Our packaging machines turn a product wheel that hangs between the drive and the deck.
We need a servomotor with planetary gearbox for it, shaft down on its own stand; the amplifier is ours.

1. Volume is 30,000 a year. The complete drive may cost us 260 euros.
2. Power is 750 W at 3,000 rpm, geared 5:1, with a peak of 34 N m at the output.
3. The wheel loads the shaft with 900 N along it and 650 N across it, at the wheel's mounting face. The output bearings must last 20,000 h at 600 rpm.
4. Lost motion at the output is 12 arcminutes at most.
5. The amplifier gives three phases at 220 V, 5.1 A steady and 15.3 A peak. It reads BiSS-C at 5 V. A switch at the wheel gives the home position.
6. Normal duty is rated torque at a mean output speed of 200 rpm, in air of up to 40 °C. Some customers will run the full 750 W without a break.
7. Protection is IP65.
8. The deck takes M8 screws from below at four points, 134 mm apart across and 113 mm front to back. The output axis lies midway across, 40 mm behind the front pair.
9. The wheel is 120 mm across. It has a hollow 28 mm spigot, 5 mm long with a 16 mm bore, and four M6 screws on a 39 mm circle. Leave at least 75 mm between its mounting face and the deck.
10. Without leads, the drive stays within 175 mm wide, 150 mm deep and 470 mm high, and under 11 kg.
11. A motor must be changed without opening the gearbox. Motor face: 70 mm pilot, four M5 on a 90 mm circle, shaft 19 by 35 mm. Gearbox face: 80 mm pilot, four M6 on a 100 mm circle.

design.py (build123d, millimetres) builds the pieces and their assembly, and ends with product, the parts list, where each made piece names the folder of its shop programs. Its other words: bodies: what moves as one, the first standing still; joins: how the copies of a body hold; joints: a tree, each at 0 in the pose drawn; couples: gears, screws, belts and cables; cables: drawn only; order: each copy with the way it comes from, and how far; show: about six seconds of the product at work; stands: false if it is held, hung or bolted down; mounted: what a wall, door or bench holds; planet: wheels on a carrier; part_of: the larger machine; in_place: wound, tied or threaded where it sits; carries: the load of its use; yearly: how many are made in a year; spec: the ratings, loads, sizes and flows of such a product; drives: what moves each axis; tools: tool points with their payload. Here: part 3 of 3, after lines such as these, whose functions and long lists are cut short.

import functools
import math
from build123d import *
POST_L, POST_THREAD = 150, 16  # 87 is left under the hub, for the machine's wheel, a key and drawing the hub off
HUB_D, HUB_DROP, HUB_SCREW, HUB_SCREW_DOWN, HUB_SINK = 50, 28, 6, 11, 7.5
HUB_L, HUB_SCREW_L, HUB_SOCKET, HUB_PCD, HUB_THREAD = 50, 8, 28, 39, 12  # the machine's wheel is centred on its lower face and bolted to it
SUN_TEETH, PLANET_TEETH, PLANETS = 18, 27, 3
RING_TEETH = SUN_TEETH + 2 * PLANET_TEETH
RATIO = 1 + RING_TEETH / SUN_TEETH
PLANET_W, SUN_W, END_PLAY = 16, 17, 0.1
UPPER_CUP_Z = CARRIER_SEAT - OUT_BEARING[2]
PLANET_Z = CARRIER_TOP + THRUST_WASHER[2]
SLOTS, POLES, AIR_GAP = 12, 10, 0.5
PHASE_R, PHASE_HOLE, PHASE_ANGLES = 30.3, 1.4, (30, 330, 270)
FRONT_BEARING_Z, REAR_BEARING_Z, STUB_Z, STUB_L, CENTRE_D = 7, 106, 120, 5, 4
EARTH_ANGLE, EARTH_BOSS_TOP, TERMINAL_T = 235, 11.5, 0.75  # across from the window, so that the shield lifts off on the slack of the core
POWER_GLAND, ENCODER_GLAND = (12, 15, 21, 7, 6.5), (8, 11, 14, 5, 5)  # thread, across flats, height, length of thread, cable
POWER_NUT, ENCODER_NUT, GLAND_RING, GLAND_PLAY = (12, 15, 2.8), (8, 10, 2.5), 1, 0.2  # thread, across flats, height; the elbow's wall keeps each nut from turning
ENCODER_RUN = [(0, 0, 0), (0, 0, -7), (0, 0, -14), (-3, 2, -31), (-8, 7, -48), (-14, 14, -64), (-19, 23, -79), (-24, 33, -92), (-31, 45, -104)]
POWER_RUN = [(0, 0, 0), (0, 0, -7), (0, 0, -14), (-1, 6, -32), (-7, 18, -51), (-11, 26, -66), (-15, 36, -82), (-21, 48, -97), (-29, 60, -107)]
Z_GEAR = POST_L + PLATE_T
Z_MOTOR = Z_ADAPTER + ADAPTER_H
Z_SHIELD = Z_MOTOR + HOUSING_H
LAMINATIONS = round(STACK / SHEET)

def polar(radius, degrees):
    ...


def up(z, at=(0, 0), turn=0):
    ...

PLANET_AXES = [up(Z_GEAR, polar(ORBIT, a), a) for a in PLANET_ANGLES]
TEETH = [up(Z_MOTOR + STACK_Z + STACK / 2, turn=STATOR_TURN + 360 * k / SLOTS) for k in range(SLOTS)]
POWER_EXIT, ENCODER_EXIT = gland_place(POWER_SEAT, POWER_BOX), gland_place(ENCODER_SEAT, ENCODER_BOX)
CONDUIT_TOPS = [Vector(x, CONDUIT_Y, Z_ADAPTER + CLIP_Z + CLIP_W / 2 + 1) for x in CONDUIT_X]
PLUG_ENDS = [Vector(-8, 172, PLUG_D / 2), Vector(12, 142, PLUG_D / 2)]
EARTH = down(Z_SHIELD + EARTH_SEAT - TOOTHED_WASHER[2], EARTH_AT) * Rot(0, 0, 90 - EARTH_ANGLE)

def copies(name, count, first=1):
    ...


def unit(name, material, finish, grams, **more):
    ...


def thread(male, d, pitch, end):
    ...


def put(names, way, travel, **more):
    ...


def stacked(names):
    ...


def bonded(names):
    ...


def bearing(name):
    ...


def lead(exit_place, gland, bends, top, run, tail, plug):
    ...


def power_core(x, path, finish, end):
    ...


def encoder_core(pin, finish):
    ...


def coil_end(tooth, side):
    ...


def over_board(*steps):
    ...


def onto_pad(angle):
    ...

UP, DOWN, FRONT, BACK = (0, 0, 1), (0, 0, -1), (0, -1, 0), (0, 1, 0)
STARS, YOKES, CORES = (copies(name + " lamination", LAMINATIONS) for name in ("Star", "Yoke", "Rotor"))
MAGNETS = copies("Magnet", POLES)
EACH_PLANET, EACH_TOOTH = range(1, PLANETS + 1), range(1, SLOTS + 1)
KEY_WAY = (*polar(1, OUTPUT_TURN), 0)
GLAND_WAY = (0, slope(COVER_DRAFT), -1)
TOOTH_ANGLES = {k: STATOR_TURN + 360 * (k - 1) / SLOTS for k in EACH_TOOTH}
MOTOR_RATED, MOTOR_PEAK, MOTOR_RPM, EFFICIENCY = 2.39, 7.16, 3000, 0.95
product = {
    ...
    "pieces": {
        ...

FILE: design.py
        "Rotor tape": unit("glass banding tape 0.2 mm, resin-bound", "glass fabric", "#d8c98a plastic", 3),
        "Code disc": unit("reflective code disc, chrome on glass, 26 x 11.6 x 1, 256 lines and an absolute track", "glass", "chrome", 1.1),
        "Encoder sensor": unit("reflective optical encoder chip iC-PZ2656, absolute, 22 bit, BiSS-C, 5 V, QFN-32", "epoxy", "black plastic", 0.06),
        "Encoder socket": unit("JST PH socket S6B-PH-K, 6 pins, 2 A", "PA6", "white plastic", 0.4),
        "Encoder board plug": unit("JST PH plug PHR-6, 6 pins, 2 A", "PA6", "white plastic", 0.3),
        "Earth terminal": unit("crimp ring terminal M3, bare, 0.5-1.5 mm2", "copper, tinned", "tin", 0.4),
        "Power gland": unit("strain-relief cable gland with clamping claws, M12 x 1.5, cable 4 to 7 mm, nylon, IP68", "PA6", "black plastic", 3.9, threads=thread(True, POWER_GLAND[0], 1.5, -POWER_GLAND[3])),
        "Encoder gland": unit("strain-relief cable gland with clamping claws, M8 x 1.25, cable 3 to 5 mm, nylon, IP68", "PA6", "black plastic", 1.5, threads=thread(True, ENCODER_GLAND[0], 1.25, -ENCODER_GLAND[3])),
        "Power gland nut": unit("brass gland nut M12 x 1.5, 15 across flats, 2.8 high", "brass", "nickel", 2, threads=thread(False, POWER_NUT[0], 1.5, POWER_NUT[2])),
        "Encoder gland nut": unit("brass gland nut M8 x 1.25, 10 across flats, 2.5 high", "brass", "nickel", 0.8, threads=thread(False, ENCODER_NUT[0], 1.25, ENCODER_NUT[2])),
        "Encoder conduit": unit("corrugated conduit AD13, 13 x 10, 120 long", "PA6", "black plastic", 4),
        "Power conduit": unit("corrugated conduit AD13, 13 x 10, 130 long", "PA6", "black plastic", 4),
        "Conduit clip": unit("nylon P-clip 12.7 mm, 12 wide, M5, black", "PA6", "black plastic", 1.4, flexible=True),
        "Encoder plug": unit("keyed circular cable plug, 6 pins and screen, 30 V 2 A", "PA6", "black plastic", 18),
        "Power plug": unit("keyed circular cable plug, 3 pins and earth, 250 V 16 A", "PA6", "black plastic", 20),
    },
    "bodies": {
        "frame": ["Plate-1"],
        "carrier": ["Carrier shaft-1", "Key-1", "Driven hub-1", "Set screw-1", "End washer-1", "End screw-1", "Output circlip-1", *copies("Output bearing inner", 2), "Bearing spacer-1",
                    *copies("Planet pin", PLANETS), *copies("Needles", PLANETS), *copies("Thrust washer", 2 * PLANETS), *copies("Pin circlip", PLANETS)],
        "rotor": ["Motor shaft-1", *CORES, *MAGNETS, "Rotor tape-1", *copies("Balancing plate", 2), "Front bearing inner-1", "Rear bearing inner-1", "Motor circlip-1",
                  "Encoder hub-1", "Code disc-1", "Encoder screw-1", "Input hub-1", "Clamp ring-1", "Clamp screw-1", "Sun-1", "Input bearing inner-1", "Hub circlip-1"],
        **{f"planet {k}": [f"Planet-{k}", f"Needle cup-{k}"] for k in EACH_PLANET},
    },
    # Screws without a spring washer are set with thread-locker, the gearbox's joint faces have sealant, and it is a third full of grease; none of these is drawn
    "joins": [
        *[[f"Output bearing inner-{k}", "Carrier shaft-1", "press"] for k in (1, 2)],
        *[[f"Output bearing outer-{k}", "Output housing-1", "press"] for k in (1, 2)],
        ["Output seal-1", "Output housing-1", "press"],
        *[[f"Planet pin-{k}", "Carrier shaft-1", "press"] for k in EACH_PLANET],
        *[[f"Needle cup-{k}", f"Planet-{k}", "press"] for k in EACH_PLANET],
        ["Dowel-1", "Output housing-1", "press"], ["Dowel-2", "Input housing-1", "press"], ["Dowel-3", "Input housing-1", "press"],
        # These two outer rings are a light press, with a retaining compound that holds them when the aluminium is hot
        ["Input bearing outer-1", "Input housing-1", "press"], ["Front bearing outer-1", "Motor housing-1", "press"],
        ["Input bearing inner-1", "Input hub-1", "press"], ["Sun-1", "Input hub-1", "press"],
        ["Clamp ring-1", "Input hub-1", "clamp"], ["Input hub-1", "Motor shaft-1", "clamp"], ["Access plug-1", "Adapter-1", "press"],
        ["Motor seal-1", "Motor housing-1", "press"], ["Label-1", "Motor housing-1", "glue"],
        ["Front bearing inner-1", "Motor shaft-1", "press"], ["Rear bearing inner-1", "Motor shaft-1", "press"],
        *bonded(STARS), *bonded(YOKES), *bonded(CORES),  # bonding varnish, baked in a jig that lines up teeth, notches and ribs
        *[[name, "Motor housing-1", "press"] for name in YOKES],  # shrunk in, with retaining adhesive against the loss of grip when hot
        [STARS[0], YOKES[0], "glue"], [STARS[-1], YOKES[-1], "glue"],
        *[[f"Bobbin-{k}", STARS[-1], "glue"] for k in EACH_TOOTH],
        *[[f"Coil-{k}", f"Bobbin-{k}", "glue"] for k in EACH_TOOTH],
        *[[f"Slot liner-{2 * k - side}", f"Bobbin-{k}", "glue"] for k in EACH_TOOTH for side in (0, 1)],
        *[[f"Bobbin pin-{2 * k - side}", f"Bobbin-{k}", "press"] for k in EACH_TOOTH for side in (0, 1)],
        *[[name, "Connection board-1", "solder"] for name in copies("Bobbin pin", 2 * SLOTS)],
        *[[name, "Motor shaft-1", "press"] for name in CORES + copies("Balancing plate", 2)],
        *[[name, other, "glue"] for name in MAGNETS for other in (*copies("Balancing plate", 2), "Rotor tape-1")],
        ["Code disc-1", "Encoder hub-1", "glue"],  # an elastic adhesive, cured by UV light
        ["Encoder sensor-1", "Encoder board-1", "solder"], ["Encoder socket-1", "Encoder board-1", "solder"],
        ["Encoder board plug-1", "Encoder socket-1", "press"],
        ["Encoder conduit-1", "Conduit clip-1", "clamp"], ["Power conduit-1", "Conduit clip-2", "clamp"],
    ],

    "joints": [
        {"name": "output", "type": "hinge", "on": "frame", "moves": "carrier", "at": [0, 0, Z_GEAR + UPPER_CUP_Z], "axis": UP},
        {"name": "rotor", "type": "hinge", "on": "frame", "moves": "rotor", "at": [0, 0, Z_MOTOR + FRONT_BEARING_Z], "axis": UP},
        *[{"name": f"planet {k}", "type": "hinge", "on": "carrier", "moves": f"planet {k}", "at": list((at * up(PLANET_Z + PLANET_W / 2)).position), "axis": UP} for k, at in zip(EACH_PLANET, PLANET_AXES)],
    ],
    "couples": [
        *[{"follows": f"planet {k}", "drive": "output", "ratio": -RING_TEETH / PLANET_TEETH, "between": [f"Planet-{k}", "Ring gear-1"], "planet": True} for k in EACH_PLANET],
        {"follows": "rotor", "drive": "output", "ratio": RATIO, "between": ["Sun-1", "Planet-1"], "planet": True},
    ],
    "drives": [{"joint": "output", "by": [STARS[LAMINATIONS // 2], "Magnet-1"], "rated": round(MOTOR_RATED * RATIO * EFFICIENCY, 1), "peak": round(MOTOR_PEAK * RATIO * EFFICIENCY), "speed": 6 * MOTOR_RPM / RATIO, "brake": False}],
    # The payload is the 900 N that the output bearings take along the shaft; with 650 N across the hub's face as well they last 33,000 h at 600 rpm.
    # What the hub turns may have an inertia of 0.1 kg m2, twenty times the drive's own.
    "tools": [{"on": "Driven hub-1", "at": [0, 0, Z_GEAR - HUB_DROP - HUB_L], "payload_kg": 92}],
    "carries": [{"on": ["Driven hub-1"], "newtons": 900}, {"on": ["Driven hub-1"], "newtons": 650, "way": [1, 0, 0]}],
    # Supply, from the amplifier in the cabinet, behind the machine's breaker, contactor and stop button:
    #   three phases, 220 V, set to 4.5 A steady and 13.7 A peak, of the amplifier's 5.1 and 15.3 A: power plug, power lead 4 x 0.75 mm2, connection board, twelve coils
    #   earth: the lead's fourth core, ring terminal, toothed washer, bare seat in the rear shield; shield, housing and cap meet on bare turned faces
    #   the leads' screens are earthed at the amplifier
    #   5 V, 0.15 A, with BiSS-C clock and data on RS-422: encoder plug, encoder lead of three screened pairs, socket J1, encoder board
    # The stop button brakes the axis and cuts the three phases; the amplifier limits the winding's current. There is no holding brake, fan or limit switch.
    # The optical encoder reads one turn of the motor to 22 bits; after power-up the amplifier homes the axis on the switch at the machine's wheel.
    "cables": [
        lead(ENCODER_EXIT, ENCODER_GLAND, [(-9, 48, Z_SHIELD - 16), (-11.5, 50, Z_SHIELD - 45), (-13, 52, Z_MOTOR + 25)], CONDUIT_TOPS[0], ENCODER_RUN,
             [(-50, 114, Z_GEAR + 3), (-44, 132, Z_GEAR - 5), (-38, 148, Z_GEAR - 35), (-35, 160, POST_L / 2), (-26, 170, 18)], PLUG_ENDS[0]),
        lead(POWER_EXIT, POWER_GLAND, [(4.5, 51, Z_MOTOR + 30)], CONDUIT_TOPS[1], POWER_RUN,
             [(-31, 127, Z_GEAR - 8), (-31, 135, Z_GEAR - 38), (-28, 139, POST_L / 2), (-12, 142, 18)], PLUG_ENDS[1]),
        power_core(4, [*over_board((30.5, 74, 2.2), (30.5, 65, 4), (30.3, 54, 6)), *onto_pad(PHASE_ANGLES[0])], "red plastic", DOWN),
        power_core(2, [*over_board((29, 83, 1.6), (26.5, 73, 2), *[(26, a, 3) for a in (55, 35, 20)], (27.5, 5, 5), (29.5, -8, 6)), *onto_pad(PHASE_ANGLES[1])], "white plastic", DOWN),
        power_core(0, [*over_board((28, 89, 1.6), (24.5, 83, 2.4), *[(23, a, 4) for a in range(65, -40, -20)], (25.5, -52, 5), (29, -66, 6)), *onto_pad(PHASE_ANGLES[2])], "black plastic", DOWN),
        power_core(-2, [*over_board((30.5, 97, 2.2), (30, 112, 3.2), *[(30, a, 4.5) for a in (130, 150, 170, 188)], (29.4, 204, 5.6)), (EARTH * Location((8, 0, 1.65))).position],
                   "green plastic", (*polar(1, EARTH_ANGLE + 90), 0)),
        *[coil_end(tooth, side) for tooth in TEETH for side in (-1, 1)],
        *[encoder_core(pin, colour) for pin, colour in enumerate(("blue", "white", "yellow", "green", "black", "red"))],
    ],
    "order": [
        *[{"group": f"pole {k}", "steps": [
            {"put": [f"Bobbin-{k}"]}, put(copies("Bobbin pin", 2, 2 * k - 1), UP, 6), {"put": [f"Coil-{k}"], "in_place": "wound"},
            put(f"Slot liner-{2 * k - 1}", (*polar(1, angle + 90), 0), 6), put(f"Slot liner-{2 * k}", (*polar(1, angle - 90), 0), 6)]} for k, angle in TOOTH_ANGLES.items()],
        {"group": "yoke", "steps": stacked(YOKES)},
        {"group": "stator", "steps": [
            *stacked(STARS), *[put(f"@pole {k}", (*polar(1, angle), 0), 16) for k, angle in TOOTH_ANGLES.items()],
            put("@yoke", DOWN, 75), put("Connection board-1", UP, 6)]},
        {"group": "core", "steps": stacked(CORES)},
        {"group": "disc", "steps": [{"put": ["Encoder hub-1"]}, put("Code disc-1", UP, 4)]},
        {"group": "rotor", "steps": [
            {"put": ["Motor shaft-1"]}, *[put(name, UP, 102) for name in ("Balancing plate-1", "@core", "Balancing plate-2")],
            *[put(name, (*polar(1, 360 * k / POLES), 0), 6) for k, name in enumerate(MAGNETS)], {"put": ["Rotor tape-1"], "in_place": "wound"},
            put(bearing("Rear"), UP, 25)]},
        {"group": "shield", "steps": [
            {"put": ["Rear shield-1"]}, put("Housing ring-1", DOWN, 8), put("Cap ring-1", UP, 16), put("Toothed washer-1", DOWN, 10), put("Earth terminal-1", DOWN, 10),
            put("Earth washer-1", DOWN, 10), put("Earth screw-1", DOWN, 14), put("Wave washer-1", DOWN, 16)]},
        {"group": "reader", "steps": [{"put": ["Encoder board-1"]}, put("Encoder sensor-1", DOWN, 3), put("Encoder socket-1", UP, 6)]},
        *[{"group": f"{name} elbow", "steps": [{"put": [f"{name} outlet-1"]}, put(f"{name} gland nut-1", FRONT, 22), put(f"{name} gland-1", GLAND_WAY, 9)]} for name in ("Power", "Encoder")],
        {"group": "cap", "steps": [{"put": ["Encoder cap-1"]}, put("Outlet gasket-2", BACK, 5), put("@Encoder elbow", BACK, 6), put(copies("Outlet screw", 2, 3), BACK, 10)]},
        # Each lead comes with its plug on, and is threaded through its conduit and gland. The power lead is soldered in while the housing is open.
        # The encoder's cores pass the cap's window before their contacts go into the plug. The front bearing follows once the housing has cooled on the stator.
        {"group": "motor", "steps": [
            {"put": ["Motor housing-1"]}, put("@stator", UP, 90), put(bearing("Front"), DOWN, 28), put("Bore circlip-1", DOWN, 14),
            put("Outlet gasket-1", BACK, 5), put("@Power elbow", BACK, 6), put(copies("Outlet screw", 2), BACK, 10), put("@rotor", UP, 150),
            put("Motor circlip-1", DOWN, 45), put("Motor seal-1", DOWN, 42), put("@shield", UP, 28), put(copies("Cover washer", 2), UP, 5), put(copies("Shield screw", 2), UP, 18),
            put("@disc", UP, 16), put("Encoder screw-1", UP, 14), put("@reader", UP, 6), put(copies("Board screw", 3), UP, 9), put("Encoder board plug-1", BACK, 8),
            put("@cap", UP, 26), put(copies("Cover washer", 4, 3), UP, 6), put(copies("Cap screw", 4), UP, 46), put("Label-1", (-1, 0, 0), 4)]},
        *[{"group": f"planet set {k}", "steps": [{"put": [f"Planet-{k}"]}, put([f"Needle cup-{k}", f"Needles-{k}"], UP, 16)]} for k in EACH_PLANET],
        {"group": "carrier", "steps": [{"put": ["Carrier shaft-1"]}, put(copies("Planet pin", PLANETS), UP, 10), put("Output bearing inner-2", DOWN, 92)]},
        {"group": "pinion", "steps": [{"put": ["Input hub-1"]}, put("Sun-1", DOWN, 18)]},
        {"group": "input", "steps": [
            {"put": ["Input housing-1"]}, put("Dowel-2", DOWN, 9), put("Dowel-3", UP, 9), put(bearing("Input"), DOWN, 28), put("Input bore circlip-1", DOWN, 15),
            put("@pinion", UP, 52), put("Hub circlip-1", DOWN, 34)]},
        {"group": "clamp", "steps": [{"put": ["Clamp ring-1"]}, put("Clamp screw-1", FRONT, 28)]},
        # Cups and cones are each pressed by their own face, so that no force passes through the rollers.
        {"group": "gearbox", "steps": [
            {"put": ["Output housing-1"]}, put("Dowel-1", UP, 9), put("Output bearing outer-2", UP, 24), put("Output bearing outer-1", DOWN, 30),
            put("@carrier", UP, 98), put("Output bearing inner-1", DOWN, 75),
            put("Bearing spacer-1", DOWN, 60), put("Output circlip-1", DOWN, 58), put("Output seal-1", DOWN, 54), put(copies("Thrust washer", PLANETS), UP, 22),
            *[put(f"@planet set {k}", UP, 22) for k in EACH_PLANET], put(copies("Thrust washer", PLANETS, PLANETS + 1), UP, 5), put(copies("Pin circlip", PLANETS), UP, 5),
            put("Ring gear-1", UP, 27), put("@input", UP, 22), put(copies("Tie screw", 4), UP, 64),
            put("Key-1", KEY_WAY, 6), put("Driven hub-1", DOWN, 34), put("End washer-1", DOWN, 19), put("End screw-1", DOWN, 36), put("Set screw-1", KEY_WAY, 14)]},
        {"put": copies("Post", 4)}, put("Plate-1", UP, 5), put(copies("Post flat washer", 4), UP, 5), put(copies("Post washer", 4), UP, 5), put(copies("Post screw", 4), UP, 33),
        put("@gearbox", UP, 82), put(copies("Flange screw", 4), UP, 105), put("@clamp", UP, 17), put("Adapter-1", UP, 22), put(copies("Adapter screw", 4), UP, 42),
        # The clamp screw is tightened through the access hole once the motor is bolted down.
        put("@motor", UP, 38), put(copies("Motor flat washer", 4), UP, 145), put(copies("Motor washer", 4), UP, 145), put(copies("Motor screw", 4), UP, 165), put("Access plug-1", FRONT, 14),
        *[{"group": f"{name} sleeve", "steps": [{"put": [f"{name} conduit-1"]}, put(f"Conduit clip-{k}", UP, 15)]} for k, name in ((1, "Encoder"), (2, "Power"))],
        put("@Power sleeve", BACK, 20), put("@Encoder sleeve", (-1, 1, 0), 20), put(copies("Clip screw", 2), BACK, 11),
        put(["Encoder plug-1", "Power plug-1"], UP, 25),
    ],
    "show": [*[step for angle in (90, 180, 270, 360) for step in ({"move": {"output": angle}, "seconds": 0.8}, {"move": {"output": angle}, "seconds": 0.2})], {"move": {"output": 0}, "seconds": 2}],
    "spec": {
        "grams": 10300,  # an estimate: motor 3.1 kg, gearbox 3.1 kg, plate, posts and driven hub 4.1 kg
        "volts": 220, "watts": 750, "ip": 65,  # from the amplifier, not straight from the mains, and watts at the motor's shaft
        "loads": [{"joint": "output", "newton_metres": 34}],
    },
}
